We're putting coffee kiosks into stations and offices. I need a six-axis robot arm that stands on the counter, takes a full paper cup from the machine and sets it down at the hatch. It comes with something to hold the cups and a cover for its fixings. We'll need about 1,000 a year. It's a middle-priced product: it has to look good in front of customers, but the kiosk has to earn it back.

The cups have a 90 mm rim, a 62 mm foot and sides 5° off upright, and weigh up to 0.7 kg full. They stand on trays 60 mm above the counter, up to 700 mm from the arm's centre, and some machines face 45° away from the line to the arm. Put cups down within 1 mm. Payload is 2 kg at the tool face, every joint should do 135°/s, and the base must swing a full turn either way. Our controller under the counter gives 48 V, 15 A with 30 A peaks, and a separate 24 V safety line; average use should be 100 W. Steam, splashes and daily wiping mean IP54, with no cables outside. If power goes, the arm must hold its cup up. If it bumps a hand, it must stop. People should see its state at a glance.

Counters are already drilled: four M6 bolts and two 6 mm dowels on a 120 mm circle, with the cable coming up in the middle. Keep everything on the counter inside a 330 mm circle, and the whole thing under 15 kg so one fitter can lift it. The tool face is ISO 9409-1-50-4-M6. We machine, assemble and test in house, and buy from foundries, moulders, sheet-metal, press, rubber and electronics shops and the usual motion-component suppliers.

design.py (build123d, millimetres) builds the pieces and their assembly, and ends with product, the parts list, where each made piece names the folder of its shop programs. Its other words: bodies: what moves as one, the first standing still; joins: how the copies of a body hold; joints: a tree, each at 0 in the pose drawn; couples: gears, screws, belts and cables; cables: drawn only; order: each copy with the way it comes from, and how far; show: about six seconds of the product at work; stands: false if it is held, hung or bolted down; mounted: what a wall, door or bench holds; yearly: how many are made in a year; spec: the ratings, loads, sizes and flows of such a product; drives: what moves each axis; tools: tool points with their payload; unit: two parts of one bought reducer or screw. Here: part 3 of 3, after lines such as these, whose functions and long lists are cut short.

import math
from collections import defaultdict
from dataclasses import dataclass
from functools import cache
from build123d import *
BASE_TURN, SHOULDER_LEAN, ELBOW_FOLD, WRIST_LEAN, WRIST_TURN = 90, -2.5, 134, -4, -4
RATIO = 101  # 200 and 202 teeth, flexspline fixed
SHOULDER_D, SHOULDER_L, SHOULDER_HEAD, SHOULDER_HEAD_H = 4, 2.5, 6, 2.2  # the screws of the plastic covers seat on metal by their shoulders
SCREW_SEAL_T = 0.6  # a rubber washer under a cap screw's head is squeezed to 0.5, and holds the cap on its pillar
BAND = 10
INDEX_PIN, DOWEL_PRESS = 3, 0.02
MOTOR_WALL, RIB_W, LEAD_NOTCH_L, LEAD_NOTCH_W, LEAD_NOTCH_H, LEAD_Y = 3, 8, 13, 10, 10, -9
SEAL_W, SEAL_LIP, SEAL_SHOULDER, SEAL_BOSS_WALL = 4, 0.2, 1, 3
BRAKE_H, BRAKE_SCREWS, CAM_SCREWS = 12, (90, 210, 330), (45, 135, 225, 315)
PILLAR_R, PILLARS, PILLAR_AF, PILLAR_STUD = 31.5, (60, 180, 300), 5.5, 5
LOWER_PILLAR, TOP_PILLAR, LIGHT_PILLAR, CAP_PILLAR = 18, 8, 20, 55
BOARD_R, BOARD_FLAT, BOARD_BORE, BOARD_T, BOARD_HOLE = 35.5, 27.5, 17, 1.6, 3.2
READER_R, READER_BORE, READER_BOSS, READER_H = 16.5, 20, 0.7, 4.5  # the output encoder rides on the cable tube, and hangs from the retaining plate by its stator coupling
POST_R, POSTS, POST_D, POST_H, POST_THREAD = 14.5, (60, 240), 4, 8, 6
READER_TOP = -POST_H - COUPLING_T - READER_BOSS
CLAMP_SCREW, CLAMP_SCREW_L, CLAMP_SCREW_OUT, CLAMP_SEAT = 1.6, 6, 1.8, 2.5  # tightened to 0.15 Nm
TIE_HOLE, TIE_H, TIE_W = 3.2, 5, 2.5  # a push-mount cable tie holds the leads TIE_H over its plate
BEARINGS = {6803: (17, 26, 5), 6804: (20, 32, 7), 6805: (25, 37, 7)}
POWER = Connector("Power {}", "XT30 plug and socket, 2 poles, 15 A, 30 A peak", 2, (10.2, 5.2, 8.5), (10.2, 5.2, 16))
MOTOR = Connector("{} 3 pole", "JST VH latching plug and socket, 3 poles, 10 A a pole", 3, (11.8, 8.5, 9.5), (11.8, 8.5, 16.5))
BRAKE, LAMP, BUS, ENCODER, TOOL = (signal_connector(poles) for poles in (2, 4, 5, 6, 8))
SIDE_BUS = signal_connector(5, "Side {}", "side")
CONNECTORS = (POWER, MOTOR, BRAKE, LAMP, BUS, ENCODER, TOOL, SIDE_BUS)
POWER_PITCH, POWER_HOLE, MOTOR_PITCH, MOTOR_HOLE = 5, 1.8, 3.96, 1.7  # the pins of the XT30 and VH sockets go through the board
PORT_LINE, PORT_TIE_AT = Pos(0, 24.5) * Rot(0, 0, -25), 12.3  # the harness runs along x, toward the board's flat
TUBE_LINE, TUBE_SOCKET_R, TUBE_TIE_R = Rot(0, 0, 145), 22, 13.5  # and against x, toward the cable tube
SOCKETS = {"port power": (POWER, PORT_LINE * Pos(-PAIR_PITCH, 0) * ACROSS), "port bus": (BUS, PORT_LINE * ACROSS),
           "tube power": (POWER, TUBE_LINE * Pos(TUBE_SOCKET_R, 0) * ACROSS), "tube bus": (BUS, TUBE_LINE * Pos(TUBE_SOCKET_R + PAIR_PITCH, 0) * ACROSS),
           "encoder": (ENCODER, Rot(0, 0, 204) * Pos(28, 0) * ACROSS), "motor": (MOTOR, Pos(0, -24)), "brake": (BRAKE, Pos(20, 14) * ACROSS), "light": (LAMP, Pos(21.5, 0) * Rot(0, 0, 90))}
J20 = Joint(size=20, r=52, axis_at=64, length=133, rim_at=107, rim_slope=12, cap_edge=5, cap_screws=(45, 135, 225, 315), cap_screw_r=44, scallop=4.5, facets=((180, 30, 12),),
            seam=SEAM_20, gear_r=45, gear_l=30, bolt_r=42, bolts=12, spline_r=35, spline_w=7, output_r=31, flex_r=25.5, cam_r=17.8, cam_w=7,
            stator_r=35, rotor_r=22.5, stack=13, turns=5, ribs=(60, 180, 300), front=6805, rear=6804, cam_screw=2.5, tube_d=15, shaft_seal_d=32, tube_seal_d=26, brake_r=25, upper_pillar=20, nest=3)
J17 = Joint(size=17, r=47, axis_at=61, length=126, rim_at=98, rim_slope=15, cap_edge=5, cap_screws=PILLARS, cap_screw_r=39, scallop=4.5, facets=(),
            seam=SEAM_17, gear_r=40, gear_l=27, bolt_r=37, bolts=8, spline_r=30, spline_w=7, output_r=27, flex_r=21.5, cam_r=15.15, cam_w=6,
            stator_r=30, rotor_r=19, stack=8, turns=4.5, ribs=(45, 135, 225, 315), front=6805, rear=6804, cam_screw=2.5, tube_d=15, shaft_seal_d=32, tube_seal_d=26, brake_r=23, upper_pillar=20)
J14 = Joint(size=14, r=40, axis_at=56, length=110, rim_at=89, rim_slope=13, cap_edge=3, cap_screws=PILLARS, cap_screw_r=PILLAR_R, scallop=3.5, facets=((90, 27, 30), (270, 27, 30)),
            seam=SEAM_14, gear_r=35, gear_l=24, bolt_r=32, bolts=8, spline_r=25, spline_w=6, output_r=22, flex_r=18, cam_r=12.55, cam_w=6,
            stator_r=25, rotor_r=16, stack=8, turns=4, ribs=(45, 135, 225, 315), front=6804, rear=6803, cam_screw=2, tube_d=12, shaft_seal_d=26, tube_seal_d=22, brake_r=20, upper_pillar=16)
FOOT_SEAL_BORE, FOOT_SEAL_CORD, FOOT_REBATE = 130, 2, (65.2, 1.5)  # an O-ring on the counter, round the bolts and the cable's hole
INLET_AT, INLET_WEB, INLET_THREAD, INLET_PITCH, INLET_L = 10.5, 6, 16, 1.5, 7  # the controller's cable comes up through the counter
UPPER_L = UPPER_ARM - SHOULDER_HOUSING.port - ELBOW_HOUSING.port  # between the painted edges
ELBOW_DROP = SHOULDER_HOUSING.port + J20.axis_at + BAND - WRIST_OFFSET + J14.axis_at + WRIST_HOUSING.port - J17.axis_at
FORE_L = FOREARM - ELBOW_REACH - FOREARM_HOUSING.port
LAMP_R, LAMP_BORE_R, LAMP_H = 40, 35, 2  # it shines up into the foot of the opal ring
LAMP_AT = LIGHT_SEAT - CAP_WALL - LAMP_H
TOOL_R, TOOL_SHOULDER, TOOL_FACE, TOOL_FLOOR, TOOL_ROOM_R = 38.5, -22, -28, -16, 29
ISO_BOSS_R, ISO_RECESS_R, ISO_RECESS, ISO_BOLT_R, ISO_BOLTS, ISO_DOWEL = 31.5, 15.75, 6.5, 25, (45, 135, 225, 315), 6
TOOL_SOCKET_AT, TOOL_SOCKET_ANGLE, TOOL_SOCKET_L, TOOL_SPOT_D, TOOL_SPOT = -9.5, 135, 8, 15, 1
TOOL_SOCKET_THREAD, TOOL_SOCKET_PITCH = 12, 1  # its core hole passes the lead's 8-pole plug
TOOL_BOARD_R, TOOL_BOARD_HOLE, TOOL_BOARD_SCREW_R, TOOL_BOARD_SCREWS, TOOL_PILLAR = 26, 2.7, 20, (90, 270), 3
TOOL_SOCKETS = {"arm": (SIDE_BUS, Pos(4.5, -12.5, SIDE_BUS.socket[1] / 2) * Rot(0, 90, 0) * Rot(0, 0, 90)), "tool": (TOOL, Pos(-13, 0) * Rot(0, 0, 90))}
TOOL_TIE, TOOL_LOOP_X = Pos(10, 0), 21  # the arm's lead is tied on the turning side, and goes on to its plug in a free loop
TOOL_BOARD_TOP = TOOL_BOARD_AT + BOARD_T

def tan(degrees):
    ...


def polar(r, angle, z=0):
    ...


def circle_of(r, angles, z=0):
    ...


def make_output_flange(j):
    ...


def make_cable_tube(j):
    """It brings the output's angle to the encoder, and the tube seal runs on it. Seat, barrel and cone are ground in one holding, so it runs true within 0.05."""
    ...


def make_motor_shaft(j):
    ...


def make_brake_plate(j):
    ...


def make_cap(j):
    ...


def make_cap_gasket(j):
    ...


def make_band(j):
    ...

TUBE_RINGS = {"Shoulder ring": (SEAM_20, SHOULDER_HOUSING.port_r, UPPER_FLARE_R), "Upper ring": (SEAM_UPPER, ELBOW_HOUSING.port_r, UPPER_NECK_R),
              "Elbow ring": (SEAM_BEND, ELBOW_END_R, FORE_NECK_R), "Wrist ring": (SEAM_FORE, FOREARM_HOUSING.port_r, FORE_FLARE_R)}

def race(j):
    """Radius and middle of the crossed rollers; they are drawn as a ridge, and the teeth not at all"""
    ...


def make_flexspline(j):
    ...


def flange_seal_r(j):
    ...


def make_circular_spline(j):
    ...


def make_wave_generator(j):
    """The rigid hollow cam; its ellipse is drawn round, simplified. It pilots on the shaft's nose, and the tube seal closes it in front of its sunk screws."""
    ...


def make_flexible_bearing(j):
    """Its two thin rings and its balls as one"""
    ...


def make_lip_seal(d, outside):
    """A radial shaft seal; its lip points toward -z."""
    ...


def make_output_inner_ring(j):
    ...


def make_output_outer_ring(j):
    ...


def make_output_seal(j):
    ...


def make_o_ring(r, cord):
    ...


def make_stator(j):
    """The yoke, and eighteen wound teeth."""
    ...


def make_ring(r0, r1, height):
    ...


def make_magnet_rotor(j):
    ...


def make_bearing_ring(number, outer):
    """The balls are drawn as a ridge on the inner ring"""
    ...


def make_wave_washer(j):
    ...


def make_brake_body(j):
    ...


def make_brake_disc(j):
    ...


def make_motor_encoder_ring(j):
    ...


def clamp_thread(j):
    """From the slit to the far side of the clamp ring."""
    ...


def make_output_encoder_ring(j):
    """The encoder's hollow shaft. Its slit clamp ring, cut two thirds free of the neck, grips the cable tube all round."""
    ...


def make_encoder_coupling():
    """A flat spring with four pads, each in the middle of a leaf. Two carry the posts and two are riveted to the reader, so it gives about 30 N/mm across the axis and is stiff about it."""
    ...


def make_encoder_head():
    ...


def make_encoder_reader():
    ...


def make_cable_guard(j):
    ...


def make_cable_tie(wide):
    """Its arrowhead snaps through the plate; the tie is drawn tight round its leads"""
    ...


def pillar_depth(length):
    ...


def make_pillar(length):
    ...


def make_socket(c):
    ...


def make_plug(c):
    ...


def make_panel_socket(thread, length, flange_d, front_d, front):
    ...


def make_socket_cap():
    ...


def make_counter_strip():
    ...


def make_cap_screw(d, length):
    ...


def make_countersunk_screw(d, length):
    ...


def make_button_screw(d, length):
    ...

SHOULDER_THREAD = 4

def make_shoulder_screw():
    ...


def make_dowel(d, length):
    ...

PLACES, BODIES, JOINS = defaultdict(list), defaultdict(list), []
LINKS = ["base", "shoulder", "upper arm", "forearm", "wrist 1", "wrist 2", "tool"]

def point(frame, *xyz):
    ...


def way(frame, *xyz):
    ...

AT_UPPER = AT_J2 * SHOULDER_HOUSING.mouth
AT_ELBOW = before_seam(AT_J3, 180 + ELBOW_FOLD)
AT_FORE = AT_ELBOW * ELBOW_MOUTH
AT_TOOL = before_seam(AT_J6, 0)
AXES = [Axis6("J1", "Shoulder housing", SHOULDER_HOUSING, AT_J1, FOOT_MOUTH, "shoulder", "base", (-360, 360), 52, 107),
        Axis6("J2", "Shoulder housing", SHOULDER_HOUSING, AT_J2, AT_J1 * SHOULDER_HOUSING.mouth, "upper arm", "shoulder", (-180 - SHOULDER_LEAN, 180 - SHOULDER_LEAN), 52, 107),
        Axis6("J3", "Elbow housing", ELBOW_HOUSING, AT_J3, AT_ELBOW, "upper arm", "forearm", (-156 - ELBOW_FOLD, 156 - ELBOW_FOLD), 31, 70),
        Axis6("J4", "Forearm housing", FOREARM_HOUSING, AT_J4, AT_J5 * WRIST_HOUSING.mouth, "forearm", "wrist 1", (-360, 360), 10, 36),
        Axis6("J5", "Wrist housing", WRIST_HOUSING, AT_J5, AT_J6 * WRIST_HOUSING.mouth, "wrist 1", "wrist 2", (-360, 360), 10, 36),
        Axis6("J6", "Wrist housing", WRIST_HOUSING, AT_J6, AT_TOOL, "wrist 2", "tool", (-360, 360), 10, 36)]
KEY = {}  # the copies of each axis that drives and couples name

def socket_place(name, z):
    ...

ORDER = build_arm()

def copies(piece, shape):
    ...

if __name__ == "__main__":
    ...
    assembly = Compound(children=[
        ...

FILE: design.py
        *copies("Cap 17", make_cap(J17)),  # Cap 17
        *copies("Cap 14", make_cap(J14)),  # Cap 14
        *copies("Cap gasket 20", make_cap_gasket(J20)),  # Cap gasket 20
        *copies("Cap gasket 17", make_cap_gasket(J17)),  # Cap gasket 17
        *copies("Cap gasket 14", make_cap_gasket(J14)),  # Cap gasket 14
        *copies("Band 20", make_band(J20)),  # Band 20
        *copies("Band 17", make_band(J17)),  # Band 17
        *copies("Band 14", make_band(J14)),  # Band 14
        *copies("Output flange 20", make_output_flange(J20)),  # Output flange 20
        *copies("Output flange 17", make_output_flange(J17)),  # Output flange 17
        *copies("Output flange 14", make_output_flange(J14)),  # Output flange 14
        *copies("Cable tube 20", make_cable_tube(J20)),  # Cable tube 20
        *copies("Cable tube 17", make_cable_tube(J17)),  # Cable tube 17
        *copies("Cable tube 14", make_cable_tube(J14)),  # Cable tube 14
        *copies("Motor shaft 20", make_motor_shaft(J20)),  # Motor shaft 20
        *copies("Motor shaft 17", make_motor_shaft(J17)),  # Motor shaft 17
        *copies("Motor shaft 14", make_motor_shaft(J14)),  # Motor shaft 14
        *copies("Brake plate 20", make_brake_plate(J20)),  # Brake plate 20
        *copies("Brake plate 17", make_brake_plate(J17)),  # Brake plate 17
        *copies("Brake plate 14", make_brake_plate(J14)),  # Brake plate 14
        *copies("Flexspline 20", make_flexspline(J20)),  # Flexspline 20
        *copies("Flexspline 17", make_flexspline(J17)),  # Flexspline 17
        *copies("Flexspline 14", make_flexspline(J14)),  # Flexspline 14
        *copies("Circular spline 20", make_circular_spline(J20)),  # Circular spline 20
        *copies("Circular spline 17", make_circular_spline(J17)),  # Circular spline 17
        *copies("Circular spline 14", make_circular_spline(J14)),  # Circular spline 14
        *copies("Wave generator 20", make_wave_generator(J20)),  # Wave generator 20
        *copies("Wave generator 17", make_wave_generator(J17)),  # Wave generator 17
        *copies("Wave generator 14", make_wave_generator(J14)),  # Wave generator 14
        *copies("Flexible bearing 20", make_flexible_bearing(J20)),  # Flexible bearing 20
        *copies("Flexible bearing 17", make_flexible_bearing(J17)),  # Flexible bearing 17
        *copies("Flexible bearing 14", make_flexible_bearing(J14)),  # Flexible bearing 14
        *copies("Output bearing outer 20", make_output_outer_ring(J20)),  # Output bearing outer 20
        *copies("Output bearing outer 17", make_output_outer_ring(J17)),  # Output bearing outer 17
        *copies("Output bearing outer 14", make_output_outer_ring(J14)),  # Output bearing outer 14
        *copies("Output bearing inner 20", make_output_inner_ring(J20)),  # Output bearing inner 20
        *copies("Output bearing inner 17", make_output_inner_ring(J17)),  # Output bearing inner 17
        *copies("Output bearing inner 14", make_output_inner_ring(J14)),  # Output bearing inner 14
        *copies("Output seal 20", make_output_seal(J20)),  # Output seal 20
        *copies("Output seal 17", make_output_seal(J17)),  # Output seal 17
        *copies("Output seal 14", make_output_seal(J14)),  # Output seal 14
        *copies("Gear O-ring 20", make_o_ring(race(J20)[0] + 2.5, 1)),  # Gear O-ring 20
        *copies("Flange O-ring 20", make_o_ring(flange_seal_r(J20), 0.6)),  # Flange O-ring 20
        *copies("Gear O-ring 17", make_o_ring(race(J17)[0] + 2.5, 1)),  # Gear O-ring 17
        *copies("Flange O-ring 17", make_o_ring(flange_seal_r(J17), 0.6)),  # Flange O-ring 17
        *copies("Gear O-ring 14", make_o_ring(race(J14)[0] + 2.5, 1)),  # Gear O-ring 14
        *copies("Flange O-ring 14", make_o_ring(flange_seal_r(J14), 0.6)),  # Flange O-ring 14
        *copies("Shaft seal 17", make_lip_seal(2 * J17.nose_r, J17.shaft_seal_d)),  # Shaft seal 17
        *copies("Shaft seal 14", make_lip_seal(2 * J14.nose_r, J14.shaft_seal_d)),  # Shaft seal 14
        *copies("Tube seal 17", make_lip_seal(J17.tube_d, J17.tube_seal_d)),  # Tube seal 17
        *copies("Tube seal 14", make_lip_seal(J14.tube_d, J14.tube_seal_d)),  # Tube seal 14
        *copies("Foot seal", make_o_ring((FOOT_SEAL_BORE + FOOT_SEAL_CORD) / 2, FOOT_SEAL_CORD)),  # Foot seal
        *copies("Stator 20", make_stator(J20)),  # Stator 20
        *copies("Stator 17", make_stator(J17)),  # Stator 17
        *copies("Stator 14", make_stator(J14)),  # Stator 14
        *copies("Magnet rotor 20", make_magnet_rotor(J20)),  # Magnet rotor 20
        *copies("Magnet rotor 17", make_magnet_rotor(J17)),  # Magnet rotor 17
        *copies("Magnet rotor 14", make_magnet_rotor(J14)),  # Magnet rotor 14
        *copies("Brake 20", make_brake_body(J20)),  # Brake 20
        *copies("Brake 17", make_brake_body(J17)),  # Brake 17
        *copies("Brake 14", make_brake_body(J14)),  # Brake 14
        *copies("Brake disc 20", make_brake_disc(J20)),  # Brake disc 20
        *copies("Brake disc 17", make_brake_disc(J17)),  # Brake disc 17
        *copies("Brake disc 14", make_brake_disc(J14)),  # Brake disc 14
        *copies("Wave washer 17", make_wave_washer(J17)),  # Wave washer 17
        *copies("Wave washer 14", make_wave_washer(J14)),  # Wave washer 14
        *copies("Motor encoder ring 17", make_motor_encoder_ring(J17)),  # Motor encoder ring 17
        *copies("Motor encoder ring 14", make_motor_encoder_ring(J14)),  # Motor encoder ring 14
        *copies("Output encoder ring 17", make_output_encoder_ring(J17)),  # Output encoder ring 17
        *copies("Output encoder ring 14", make_output_encoder_ring(J14)),  # Output encoder ring 14
        *copies("Cable guard 17", make_cable_guard(J17)),  # Cable guard 17
        *copies("Cable guard 14", make_cable_guard(J14)),  # Cable guard 14
        *copies("Cable tie", make_cable_tie(POWER_PITCH + 2.2)),  # Cable tie
        *copies("Tool cable tie", make_cable_tie(2.4)),  # Tool cable tie
        *copies("Bearing 6803 outer", make_bearing_ring(6803, True)),  # Bearing 6803 outer
        *copies("Bearing 6803 inner", make_bearing_ring(6803, False)),  # Bearing 6803 inner
        *copies("Bearing 6804 outer", make_bearing_ring(6804, True)),  # Bearing 6804 outer
        *copies("Bearing 6804 inner", make_bearing_ring(6804, False)),  # Bearing 6804 inner
        *copies("Bearing 6805 outer", make_bearing_ring(6805, True)),  # Bearing 6805 outer
        *copies("Bearing 6805 inner", make_bearing_ring(6805, False)),  # Bearing 6805 inner
        *copies("Motor encoder head", make_encoder_head()),  # Motor encoder head
        *copies("Output encoder reader", make_encoder_reader()),  # Output encoder reader
        *copies("Output encoder coupling", make_encoder_coupling()),  # Output encoder coupling
        *copies("Socket 2 pole", make_socket(BRAKE)),  # Socket 2 pole
        *copies("Plug 2 pole", make_plug(BRAKE)),  # Plug 2 pole
        *copies("Socket 3 pole", make_socket(MOTOR)),  # Socket 3 pole
        *copies("Plug 3 pole", make_plug(MOTOR)),  # Plug 3 pole
        *copies("Socket 4 pole", make_socket(LAMP)),  # Socket 4 pole
        *copies("Plug 4 pole", make_plug(LAMP)),  # Plug 4 pole
        *copies("Socket 5 pole", make_socket(BUS)),  # Socket 5 pole
        *copies("Plug 5 pole", make_plug(BUS)),  # Plug 5 pole
        *copies("Socket 6 pole", make_socket(ENCODER)),  # Socket 6 pole
        *copies("Plug 6 pole", make_plug(ENCODER)),  # Plug 6 pole
        *copies("Socket 8 pole", make_socket(TOOL)),  # Socket 8 pole
        *copies("Plug 8 pole", make_plug(TOOL)),  # Plug 8 pole
        *copies("Power socket", make_socket(POWER)),  # Power socket
        *copies("Power plug", make_plug(POWER)),  # Power plug
        *copies("Side socket", make_socket(SIDE_BUS)),  # Side socket
        *copies("Side plug", make_plug(SIDE_BUS)),  # Side plug
        *copies("Pillar 8", make_pillar(8)),  # Pillar 8
        *copies("Pillar 16", make_pillar(16)),  # Pillar 16
        *copies("Pillar 18", make_pillar(18)),  # Pillar 18
        *copies("Pillar 20", make_pillar(20)),  # Pillar 20
        *copies("Pillar 55", make_pillar(55)),  # Pillar 55
        *copies("Base socket", make_panel_socket(INLET_THREAD, INLET_L, 22, 17, 10)),  # Base socket
        *copies("Tool socket", make_panel_socket(TOOL_SOCKET_THREAD, TOOL_SOCKET_L, 14, 8, 9)),  # Tool socket
        *copies("Socket cap", make_socket_cap()),  # Socket cap
        *copies("Status lamp", make_ring(LAMP_BORE_R, LAMP_R, LAMP_H)),  # Status lamp
        *copies("Counter strip", make_counter_strip()),  # Counter strip
        *copies("Board spacer", make_ring(1.35, 2.5, TOOL_PILLAR)),  # Board spacer
        *copies("Screw M1.6x6", make_cap_screw(1.6, 6)),  # Screw M1.6x6
        *copies("Screw M2x6", make_cap_screw(2, 6)),  # Screw M2x6
        *copies("Screw M2x12", make_cap_screw(2, 12)),  # Screw M2x12
        *copies("Screw M2.5x8", make_cap_screw(2.5, 8)),  # Screw M2.5x8
        *copies("Screw M2.5x12", make_cap_screw(2.5, 12)),  # Screw M2.5x12
        *copies("Screw M2.5x16", make_cap_screw(2.5, 16)),  # Screw M2.5x16
        *copies("Screw M3x6", make_cap_screw(3, 6)),  # Screw M3x6
        *copies("Screw M3x12", make_cap_screw(3, 12)),  # Screw M3x12
        *copies("Screw M3x16", make_cap_screw(3, 16)),  # Screw M3x16
        *copies("Screw M3x25", make_cap_screw(3, 25)),  # Screw M3x25
        *copies("Screw M3x30", make_cap_screw(3, 30)),  # Screw M3x30
        *copies("Screw M6x12", make_cap_screw(6, 12)),  # Screw M6x12
        *copies("Cap screw", make_shoulder_screw()),  # Cap screw
        *copies("Cap screw seal", make_ring(SHOULDER_D / 2, SHOULDER_HEAD / 2, SCREW_SEAL_T)),  # Cap screw seal
        *copies("Seam screw", make_countersunk_screw(3, 8)),  # Seam screw
        *copies("Index screw", make_button_screw(3, 14)),  # Index screw
        *copies("Fork screw", make_button_screw(4, 12)),  # Fork screw

        *copies("Cover screw", make_shoulder_screw()),  # Cover screw
        *copies("Index pin", make_dowel(INDEX_PIN, 6)),  # Index pin
        *copies("Tool dowel", make_dowel(ISO_DOWEL, 16)),  # Tool dowel
    ])


# ================================================================ cables
HARNESS_D, MOTOR_D, THIN_D, CORE_D = 2, 3, 1.5, 1.2  # each bundle of thin cores is drawn as one round lead


def cable(d, finish, corners):
    """A cable along straight runs; each corner (body, frame, x, y, z) is rounded to three diameters."""
    spots = [(body, (frame * Pos(*xyz)).position) for body, frame, *xyz in corners]
    entry = lambda body, p, v: [body, [round(c, 2) for c in p], [round(c, 4) for c in v.normalized()]]
    through = [entry(*spots[0], spots[1][1] - spots[0][1])]
    for (_, before), (body, here), (_, after) in zip(spots, spots[1:], spots[2:]):
        come, go = (here - before).normalized(), (after - here).normalized()
        turn, radius = come.get_angle(go), 3 * d + 0.1
        if turn < 3:
            through.append(entry(body, here, go))
            continue
        reach, rise = radius * tan(turn / 2), radius / math.cos(math.radians(turn / 2)) - radius
        through += [entry(body, here - come * reach, come), entry(body, here + (go - come).normalized() * rise, come + go), entry(body, here + go * reach, go)]
    return {"d": d, "finish": finish, "through": [*through, entry(*spots[-1], spots[-1][1] - spots[-2][1])]}


def from_plug(a, name, arch, along=0):
    """Up out of a plug, to the height of its arch."""
    x, y, z = (socket_place(name, a.joint.board_top) * Pos(along, 0, SOCKETS[name][0].top)).position
    return [(a.case, a.at, x, y, z), (a.case, a.at, x, y, arch)]


def lowest_arch(j, name, d):
    return j.board_top + SOCKETS[name][0].top + 3 * d + 0.2


def drop_x(j):
    return max(j.sleeve_r, BOARD_FLAT + 1) + 3.5


def through_tube(a, side):
    """From the tube's plug through its tie and down the cable tube, where the twist is taken. The bus lead runs between the two power cores."""
    j, (x, y, _) = a.joint, (TUBE_LINE * Pos(0, -side)).position
    return [*from_plug(a, "tube power" if side else "tube bus", j.arch, side), (a.case, a.at, x, y, j.arch), (a.case, a.at, x, y, j.board_at), (a.output, a.flange_at, 0, side, -BAND)]


def through_port(a, side):
    """From the port's plug through its tie, down past the board's flat, to the port's axis."""
    j, (x, y, _) = a.joint, (PORT_LINE * Pos(0, -side)).position
    y += (drop_x(j) - x) * tan(PORT_LINE.orientation.Z)
    return [*from_plug(a, "port power" if side else "port bus", j.arch, side), (a.case, a.at, drop_x(j), y, j.arch), (a.case, a.at, drop_x(j), -side, j.axis_at)]


def along_arm(body, at, length, side):
    """Half a twist along an arm tube."""
    return [(body, at, *polar(side, 90 - 45 * k, length * (k + 2) / 8)) for k in range(5)]


def harness(finish, side):
    """Six lengths: base socket to J1, and board to board."""
    j1, j2, j3, j4, j5, j6 = AXES
    into = lambda a: through_port(a, side)[::-1]
    runs = [[*through_tube(j1, side), ("base", Location(), 0, side, INLET_AT + INLET_L)],
            [*through_port(j1, side), *through_tube(j2, side)[::-1]],
            [*through_port(j2, side), *along_arm("upper arm", AT_UPPER, UPPER_L, side), *into(j3)],
            [*through_tube(j3, side), ("forearm", AT_ELBOW, 0, side, -ELBOW_DROP), *along_arm("forearm", AT_FORE, FORE_L, side), *into(j4)],
            [*through_tube(j4, side), *into(j5)], [*through_tube(j5, side), *into(j6)]]
    return [cable(HARNESS_D, finish, run) for run in runs]


def joint_leads(a):
    """Motor, brake and output encoder of one joint."""
    j = a.joint
    here = lambda *xyz: (a.case, a.at, *xyz)
    over, under = lowest_arch(j, "motor", MOTOR_D), lowest_arch(j, "brake", THIN_D)
    coil_at, brake_z, reader_at = j.stack_at + j.stack + j.turns / 2, j.brake_at + 5, j.keeper_at + READER_TOP - READER_H / 2
    brake_way, reader_way, reader_drop, loop = 30, 186, READER_R + 5, reader_at + 9.5
    return [cable(MOTOR_D, "blue rubber", [*from_plug(a, "motor", over), here(drop_x(j), LEAD_Y, over), here(drop_x(j), LEAD_Y, coil_at), here(j.stator_r - 4.5, LEAD_Y, coil_at)]),
            cable(THIN_D, "yellow rubber", [*from_plug(a, "brake", under), here(*polar(34, brake_way, under)), here(*polar(34, brake_way, brake_z)), here(*polar(j.brake_r, brake_way, brake_z))]),
            cable(THIN_D, "white rubber", [*from_plug(a, "encoder", loop), here(*polar(reader_drop, reader_way, loop)), here(*polar(reader_drop, reader_way, reader_at)),
                                           here(*polar(READER_R, reader_way, reader_at))])]


def lamp_cores(a):
    """5 V, data and ground. A service loop lies under the light face, so that the light lifts clear before it is unplugged."""
    cores = []
    for k, (finish, along) in enumerate((("red rubber", -2.25), ("white rubber", -0.75), ("black rubber", 2.25))):
        z = LAMP_AT - 5.6 + 1.3 * k
        loop = [(a.case, a.at, *polar(24, angle, z)) for angle in range(300, 0, -60)]
        cores.append(cable(CORE_D, finish, [*from_plug(a, "light", z, along), *loop, (a.case, a.at, LAMP_BORE_R, -along, LAMP_AT + LAMP_H / 2)]))
    return cores


def tool_leads():
    """From J6's board through the tie to the tool board, and from there to the back of the M8 socket."""
    here = lambda *xyz: ("tool", AT_TOOL, *xyz)
    arm, (x, y, z) = ((socket_place(name, TOOL_BOARD_TOP) * Pos(0, 0, c.top)).position for name, (c, _) in TOOL_SOCKETS.items())
    tied, arch = TOOL_BOARD_TOP + TIE_H, z + 3 * THIN_D + 0.2
    return [cable(HARNESS_D, "grey rubber", [*through_tube(AXES[-1], 0), here(0, 0, tied), here(TOOL_LOOP_X, 0, tied), here(TOOL_LOOP_X, arm.Y, arm.Z), here(*arm)]),
            cable(THIN_D, "white rubber", [here(x, y, z), here(x, y, arch), here(*polar(18, TOOL_SOCKET_ANGLE, arch)), here(*polar(18, TOOL_SOCKET_ANGLE, TOOL_SOCKET_AT)),
                                           here(*polar(TOOL_R - TOOL_SPOT - TOOL_SOCKET_L, TOOL_SOCKET_ANGLE, TOOL_SOCKET_AT))])]


# Rails
#   48 V, 15 A, 30 A peak (2 A as a rule), from the controller under the counter, which holds the fuse and the braking resistor: base socket, then the red and the black
#   core (1.3 mm2 each, one to an XT30 contact) from board to board. All six motors draw 12 A at rated torque and full speed, and 29 A at peak torque.
#   24 V stop rail, 2 A, from the controller's safety relay: one core of the grey bus lead (3 x 0.2 mm2). It alone feeds the six brakes (1.3 A) and, by a diode and a 12 V regulator on each
#   drive board, the gate drivers; no motor can feed it back.
#   5 V, 0.6 A, from each drive board's step-down converter, which takes either rail by a diode; on J6 it feeds the status lamp.   3.3 V, 0.15 A, from its regulator: controller chip, CAN, both encoders.
#   48 V behind a 1 A fuse, from J6's board by a grey lead of its own to the tool board; its step-down converter gives the M8 tool socket 24 V, 0.5 A.
# Loads
#   Motors (10 A peak on J1 and J2, 6.8 A on J3, 3.4 A on J4 to J6; 0.14 Nm/A, 33 V back at 135 deg/s): six 100 V 50 A transistors and 200 uF on the joint's drive board;
#   blue lead, 3 x 0.75 mm2, one core to a 10 A contact.
#   Brakes (24 V, 0.3 A at most): between the stop rail and two transistors in series on the drive board; yellow lead. The processor switches one; the rail itself holds the other on,
#   and lets it go as it falls through 8 to 3 V, so that the coil always empties into its 33 V clamp.
#   Motor encoders (absolute, so the rotor's angle is known before the brake opens): serial port of the drive board; the head is soldered under it.
#   Output encoders: serial port of the drive board; white lead.   Status lamp: 5 V and data output of the J6 board; three cores.   Tool socket: tool board; white lead.
#   CAN joins the controller and all seven boards; the other two cores of the grey lead.
#   The stop button is the kiosk's: it opens the safety relay and the 48 V contactor. Without the stop rail the bridges turn off and the brakes close, whatever the processors do.
#   To free someone with the 48 V off, the controller's hold-to-run key feeds the stop rail alone; the boards wake on it and open the chosen brake.
CABLES = [*harness("red rubber", POWER_PITCH / 2), *harness("black rubber", -POWER_PITCH / 2), *harness("grey rubber", 0), *[lead for a in AXES for lead in joint_leads(a)],
          *lamp_cores(AXES[-1]), *tool_leads()]


# ================================================================ the pieces
def made(name, material, finish, **more):
    return {name: {"folder": name.lower().replace(" ", "_"), "material": material, "finish": finish, **more}}


def bought(name, what, finish=None, **more):
    return {name: {"bought": what, **({"finish": finish} if finish else {}), **more}}


def thread(d, pitch, start, end, male=False):
    return {"male": male, "d": d, "pitch": pitch, "from": list(start), "to": list(end)}


CAST, BAR, STAINLESS, WHITE, SILVER, GREY = "aluminium A356", "aluminium 6061-T6", "stainless steel 304", "#f2efe9 paint", "#b9bbbe paint", "#6f7274 rubber"
GRAMS = {"Flexspline": (73, 58, 47), "Circular spline": (88, 67, 38), "Wave generator": (60, 42, 31), "Flexible bearing": (37, 21, 15), "Output bearing outer": (340, 226, 167),
         "Output bearing inner": (244, 182, 110), "Stator": (240, 125, 82), "Magnet rotor": (112, 40, 31), "Brake": (120, 95, 71), "Brake disc": (24, 21, 16)}  # sizes 20, 17 and 14
MOTORS = {20: "0.7 Nm rated 1.4 Nm peak 10 A", 17: "0.42 Nm rated 0.95 Nm peak 6.8 A", 14: "0.14 Nm rated 0.48 Nm peak 3.4 A"}
BRAKES = {20: "0.8 Nm, 24 V 7 W", 17: "0.4 Nm, 24 V 5 W", 14: "0.15 Nm, 24 V 4 W"}  # 81, 40 and 15 Nm at the joint: over its load, under its gear's peak
OUTPUT_ENCODER = "hollow-shaft absolute encoder, 19 bit, with its own bearing, clamp ring, stator coupling and a battery-free turn counter, 3.3 V"
MOTOR_ENCODER = "absolute two-track magnetic motor encoder, 16 bit"


def joint_pieces(j):
    n = j.size
    gear = f"strain wave reducer size {n}, {RATIO}:1, hat type, with rigid hollow cam, crossed roller bearing and seals"
    motor, brake = f"frameless brushless motor {2 * j.stator_r} x {j.stack}, 48 V, {MOTORS[n]}", f"spring-applied friction brake {2 * j.brake_r} x {BRAKE_H}, {BRAKES[n]}"
    steel = lambda part, unit, finish="steel", **more: bought(f"{part} {n}", unit, finish, material="steel", grams=GRAMS[part][(20, 17, 14).index(n)], **more)
    rubber = lambda part, grams: bought(f"{part} {n}", gear, "black rubber", material="rubber NBR", grams=grams)
    output_threads = [thread(3, 0.5, p, (*p[:2], j.spline_w + 9)) for p in circle_of(j.output_r, j.bolt_angles, j.spline_w)]
    return (made(f"Cap {n}", "PC-ABS", SILVER) | made(f"Cap gasket {n}", "foam", "black rubber") | made(f"Band {n}", "rubber NBR", GREY) | made(f"Output flange {n}", BAR, "aluminium")
            | made(f"Cable tube {n}", STAINLESS, "stainless steel") | made(f"Motor shaft {n}", "steel C45", "blackened steel") | made(f"Brake plate {n}", BAR, "aluminium")
            | steel("Flexspline", gear) | steel("Circular spline", gear) | steel("Wave generator", gear) | steel("Flexible bearing", gear)
            | steel("Output bearing outer", gear) | steel("Output bearing inner", gear, threads=output_threads) | rubber("Output seal", 2) | rubber("Gear O-ring", 0.2) | rubber("Flange O-ring", 0.05)
            | steel("Stator", motor, "copper") | steel("Magnet rotor", motor, "blackened steel") | steel("Brake", brake, "zinc steel") | steel("Brake disc", brake, "blackened steel"))


def shared_pieces(j, preload, motor_ring, output_ring):
    n, seal = j.size, lambda d, outside: f"radial shaft seal {d:g} x {outside} x {SEAL_W}, NBR"
    return (bought(f"Shaft seal {n}", seal(2 * j.nose_r, j.shaft_seal_d), "black rubber", material="rubber NBR", grams=2)
            | bought(f"Tube seal {n}", seal(j.tube_d, j.tube_seal_d), "black rubber", material="rubber NBR", grams=2)
            | bought(f"Wave washer {n}", f"wave spring washer for bearing {j.front}, 2.5 free, 1 fitted, {preload} N", "steel", material="spring steel", grams=0.6)
            | bought(f"Motor encoder ring {n}", f"magnet ring of the {MOTOR_ENCODER}, bore {2 * j.shaft_end_r:g}", "blackened steel", material="steel", grams=motor_ring)
            | bought(f"Output encoder ring {n}", OUTPUT_ENCODER, "blackened steel", material="steel", grams=output_ring, threads=[thread(CLAMP_SCREW, 0.35, *clamp_thread(j))])
            | bought(f"Cable guard {n}", f"push-on cable bush for tube {j.tube_d}", "black rubber", material="rubber", grams=0.4))


PIECES = {}
for name in ("Shoulder housing", "Elbow housing", "Forearm housing", "Wrist housing", "Elbow"):
    PIECES |= made(name, CAST, WHITE)
for name in TUBE_RINGS:
    PIECES |= made(name, "rubber NBR", GREY)
PIECES |= (made("Foot", BAR, WHITE) | made("Upper tube", BAR, WHITE) | made("Forearm tube", BAR, WHITE) | made("Tool flange", BAR, "aluminium") | made("Tool adapter", BAR, "aluminium") | made("Cup fork", CAST, SILVER)
           | made("Light collar", "PC-ABS", SILVER) | made("Light ring", "PC", "#c9c7c2 plastic") | made("Light face", "PC-ABS", "#8b8c90 plastic")
           | made("Counter ring", "aluminium 5052-H32", "aluminium") | made("Counter cover", "PC-ABS", "#a9a8a2 paint") | made("Retaining plate", "aluminium 5052-H32", "aluminium")
           | made("Drive board", "FR4", "green") | made("Tool board", "FR4", "green") | made("Foot gasket", "foam", "black rubber")
           | joint_pieces(J20) | joint_pieces(J17) | joint_pieces(J14) | shared_pieces(J17, 130, 8.5, 15) | shared_pieces(J14, 60, 10, 16)
           | bought("Motor encoder head", f"read head of the {MOTOR_ENCODER}, SPI, 3.3 V", "black plastic", material="plastic", grams=0.2)
           | bought("Output encoder reader", OUTPUT_ENCODER, "aluminium", material="aluminium", grams=7)
           | bought("Output encoder coupling", OUTPUT_ENCODER, "stainless steel", material="stainless spring steel 301", grams=2.2,
                    threads=[thread(2, 0.4, p, (*p[:2], -POST_THREAD)) for p in circle_of(POST_R, POSTS)])
           | bought("Base socket", "M17 hybrid panel socket, potted leads, 2 poles 63 V 20 A and 4 signal poles 3.6 A, mounting thread M16 x 1.5", "nickel", material="brass", grams=34,
                    threads=[thread(INLET_THREAD, INLET_PITCH, (0, 0, 0), (0, 0, -INLET_L), True)])
           | bought("Tool socket", f"M8 panel socket, 8 poles, 24 V 1.5 A, mounting thread M{TOOL_SOCKET_THREAD} x {TOOL_SOCKET_PITCH}", "nickel", material="brass", grams=8,
                    threads=[thread(TOOL_SOCKET_THREAD, TOOL_SOCKET_PITCH, (0, 0, 0), (0, 0, -TOOL_SOCKET_L), True), thread(8, 1, (0, 0, 2.5), (0, 0, 9), True)])
           | bought("Socket cap", "M8 screw cap for a panel socket", "nickel", material="brass", grams=7, threads=[thread(8, 1, (0, 0, 2.5), (0, 0, 9))])
           | bought("Foot seal", f"ORING {FOOT_SEAL_BORE}x{FOOT_SEAL_CORD}")
           | bought("Status lamp", "addressable RGB LED ring module 80 x 70, 5 V 1 W", "white plastic", material="FR4", grams=3)
           | bought("Counter strip", "extruded silicone strip 10 wide, ribbed sides, top sloping from 7.4 to 5 high", GREY, material="silicone", grams=50)
           | bought("Cable tie", "push-mount cable tie 2.5 for a 3.2 hole", "white plastic", material="PA6", grams=0.3) | bought("Board spacer", "spacer 5 x 2.7 x 3", "white plastic", material="PA6", grams=0.1)
           | bought("Tool cable tie", "short push-mount cable tie 2.5 for a 3.2 hole", "white plastic", material="PA6", grams=0.2)
           | bought("Seam screw", "ISO10642 M3x8") | bought("Index screw", "ISO7380 M3x14") | bought("Fork screw", "ISO7380 M4x12")
           | bought("Index pin", "ISO2338 3x6") | bought("Tool dowel", "ISO2338 6x16"))
for number in BEARINGS:
    PIECES |= bought(f"Bearing {number} outer", f"BEARING {number}") | bought(f"Bearing {number} inner", f"BEARING {number}")
for name, kind in (("Cap screw", ", with a captive EPDM sealing washer"), ("Cover screw", "")):
    PIECES |= bought(name, f"low-head shoulder screw {SHOULDER_D} x {SHOULDER_L}, M3{kind}", "stainless steel", material=STAINLESS, grams=0.9,
                     threads=[thread(3, 0.5, (0, 0, -SHOULDER_L), (0, 0, -SHOULDER_L - SHOULDER_THREAD), True)])
PIECES |= bought("Cap screw seal", PIECES["Cap screw"]["bought"], "black rubber", material="rubber EPDM", grams=0.01)
for c in CONNECTORS:
    for name in c.halves:
        PIECES |= bought(name, c.what, "yellow plastic" if c is POWER else "white plastic", material="PA6", grams=1 if c in (POWER, MOTOR) else round(0.08 * c.poles, 2))
for length in (TOP_PILLAR, J14.upper_pillar, LOWER_PILLAR, LIGHT_PILLAR, CAP_PILLAR):
    PIECES |= bought(f"Pillar {length}", f"hexagon pillar M3 x {length}, male and female", "aluminium", material="aluminium", grams=round(0.07 * length, 1),
                     threads=[thread(3, 0.5, (0, 0, 0), (0, 0, -PILLAR_STUD), True), thread(3, 0.5, (0, 0, length), (0, 0, length - pillar_depth(length)))])
for name in [name for name in PLACES if name.startswith("Screw ")]:
    PIECES |= bought(name, f"ISO4762 {name.split()[1]}")


def level(j1, j2, j3, j5):
    """A pose in which J4 keeps the cup upright."""
    return {"J1": j1, "J2": j2, "J3": j3, "J4": round(j2 + j3 + WRIST_LEAN, 1), "J5": j5}


product = {
    "name": "Six-axis coffee kiosk arm with cup fork",
    "yearly": 1000,
    "pieces": PIECES,
    "bodies": {body: BODIES[body] for body in LINKS + [a.rotor for a in AXES]},
    # screws go in with medium threadlocker, index screws and both panel sockets with thread sealant; cap and cover screws go in dry, as both would crack PC-ABS
    "joins": JOINS,
    # the arm's own ranges; on the counter the controller stops J2 at COUNTER_LIMIT, where the elbow clears it by 121
    "joints": [*[{"name": a.name, "type": "hinge", "on": LINKS[k], "moves": LINKS[k + 1], "at": point(a.at, 0, 0, 0), "axis": way(a.at, 0, 0, 1), "range": list(a.travel)} for k, a in enumerate(AXES)],
               *[{"name": a.rotor, "type": "hinge", "on": a.case, "moves": a.rotor, "at": point(a.at, 0, 0, a.joint.stack_at), "axis": way(a.at, 0, 0, 1)} for a in AXES]],
    "couples": [{"follows": a.rotor, "drive": a.name, "ratio": -RATIO if a.rides else RATIO, "between": [KEY[a.name]["cam"], KEY[a.name]["mesh"]], "unit": True} for a in AXES],
    "drives": [{"joint": a.name, "by": [KEY[a.name]["stator"], KEY[a.name]["magnets"]], "rated": a.rated, "peak": a.peak, "speed": 135, "brake": True} for a in AXES],
    "tools": [{"on": "Tool flange-1", "at": point(AT_TOOL, 0, 0, TOOL_FACE), "payload_kg": 2}],
    "cables": CABLES,
    "order": ORDER,
    "show": [{"move": level(42.8, -11.3, -6, -38.8), "seconds": 0.6},
             {"move": level(51.7, 0.5, -15.9, -47.7), "seconds": 0.2},
             {"move": level(57.6, 10.5, -26.5, -53.6), "seconds": 0.2},
             {"move": level(57.1, 4.7, -37.3, -53.1), "seconds": 0.4},
             {"move": level(-120, 31.4, -59.7, -56), "seconds": 2.1},
             {"move": level(-120, 36, -52, -56), "seconds": 0.4},
             {"move": level(-123.6, 27.7, -38.9, -52.4), "seconds": 0.2},
             {"move": level(-128.2, 19.6, -27.2, -47.8), "seconds": 0.2},
             {"move": level(-80, -10, -30, 0) | {"J6": 70}, "seconds": 0.9},
             {"move": {a.name: 0 for a in AXES}, "seconds": 1}],
    "stands": False,
    "mounted": ["Foot-1", "Counter ring-1"],  # the bolts and dowels are the kiosk's
    "spec": {"grams": 12200, "volts": 48, "watts": 100, "ip": 54, "mates": [["Tool flange-1", "PCD 50"], ["Foot-1", "PCD 120"]]},
}
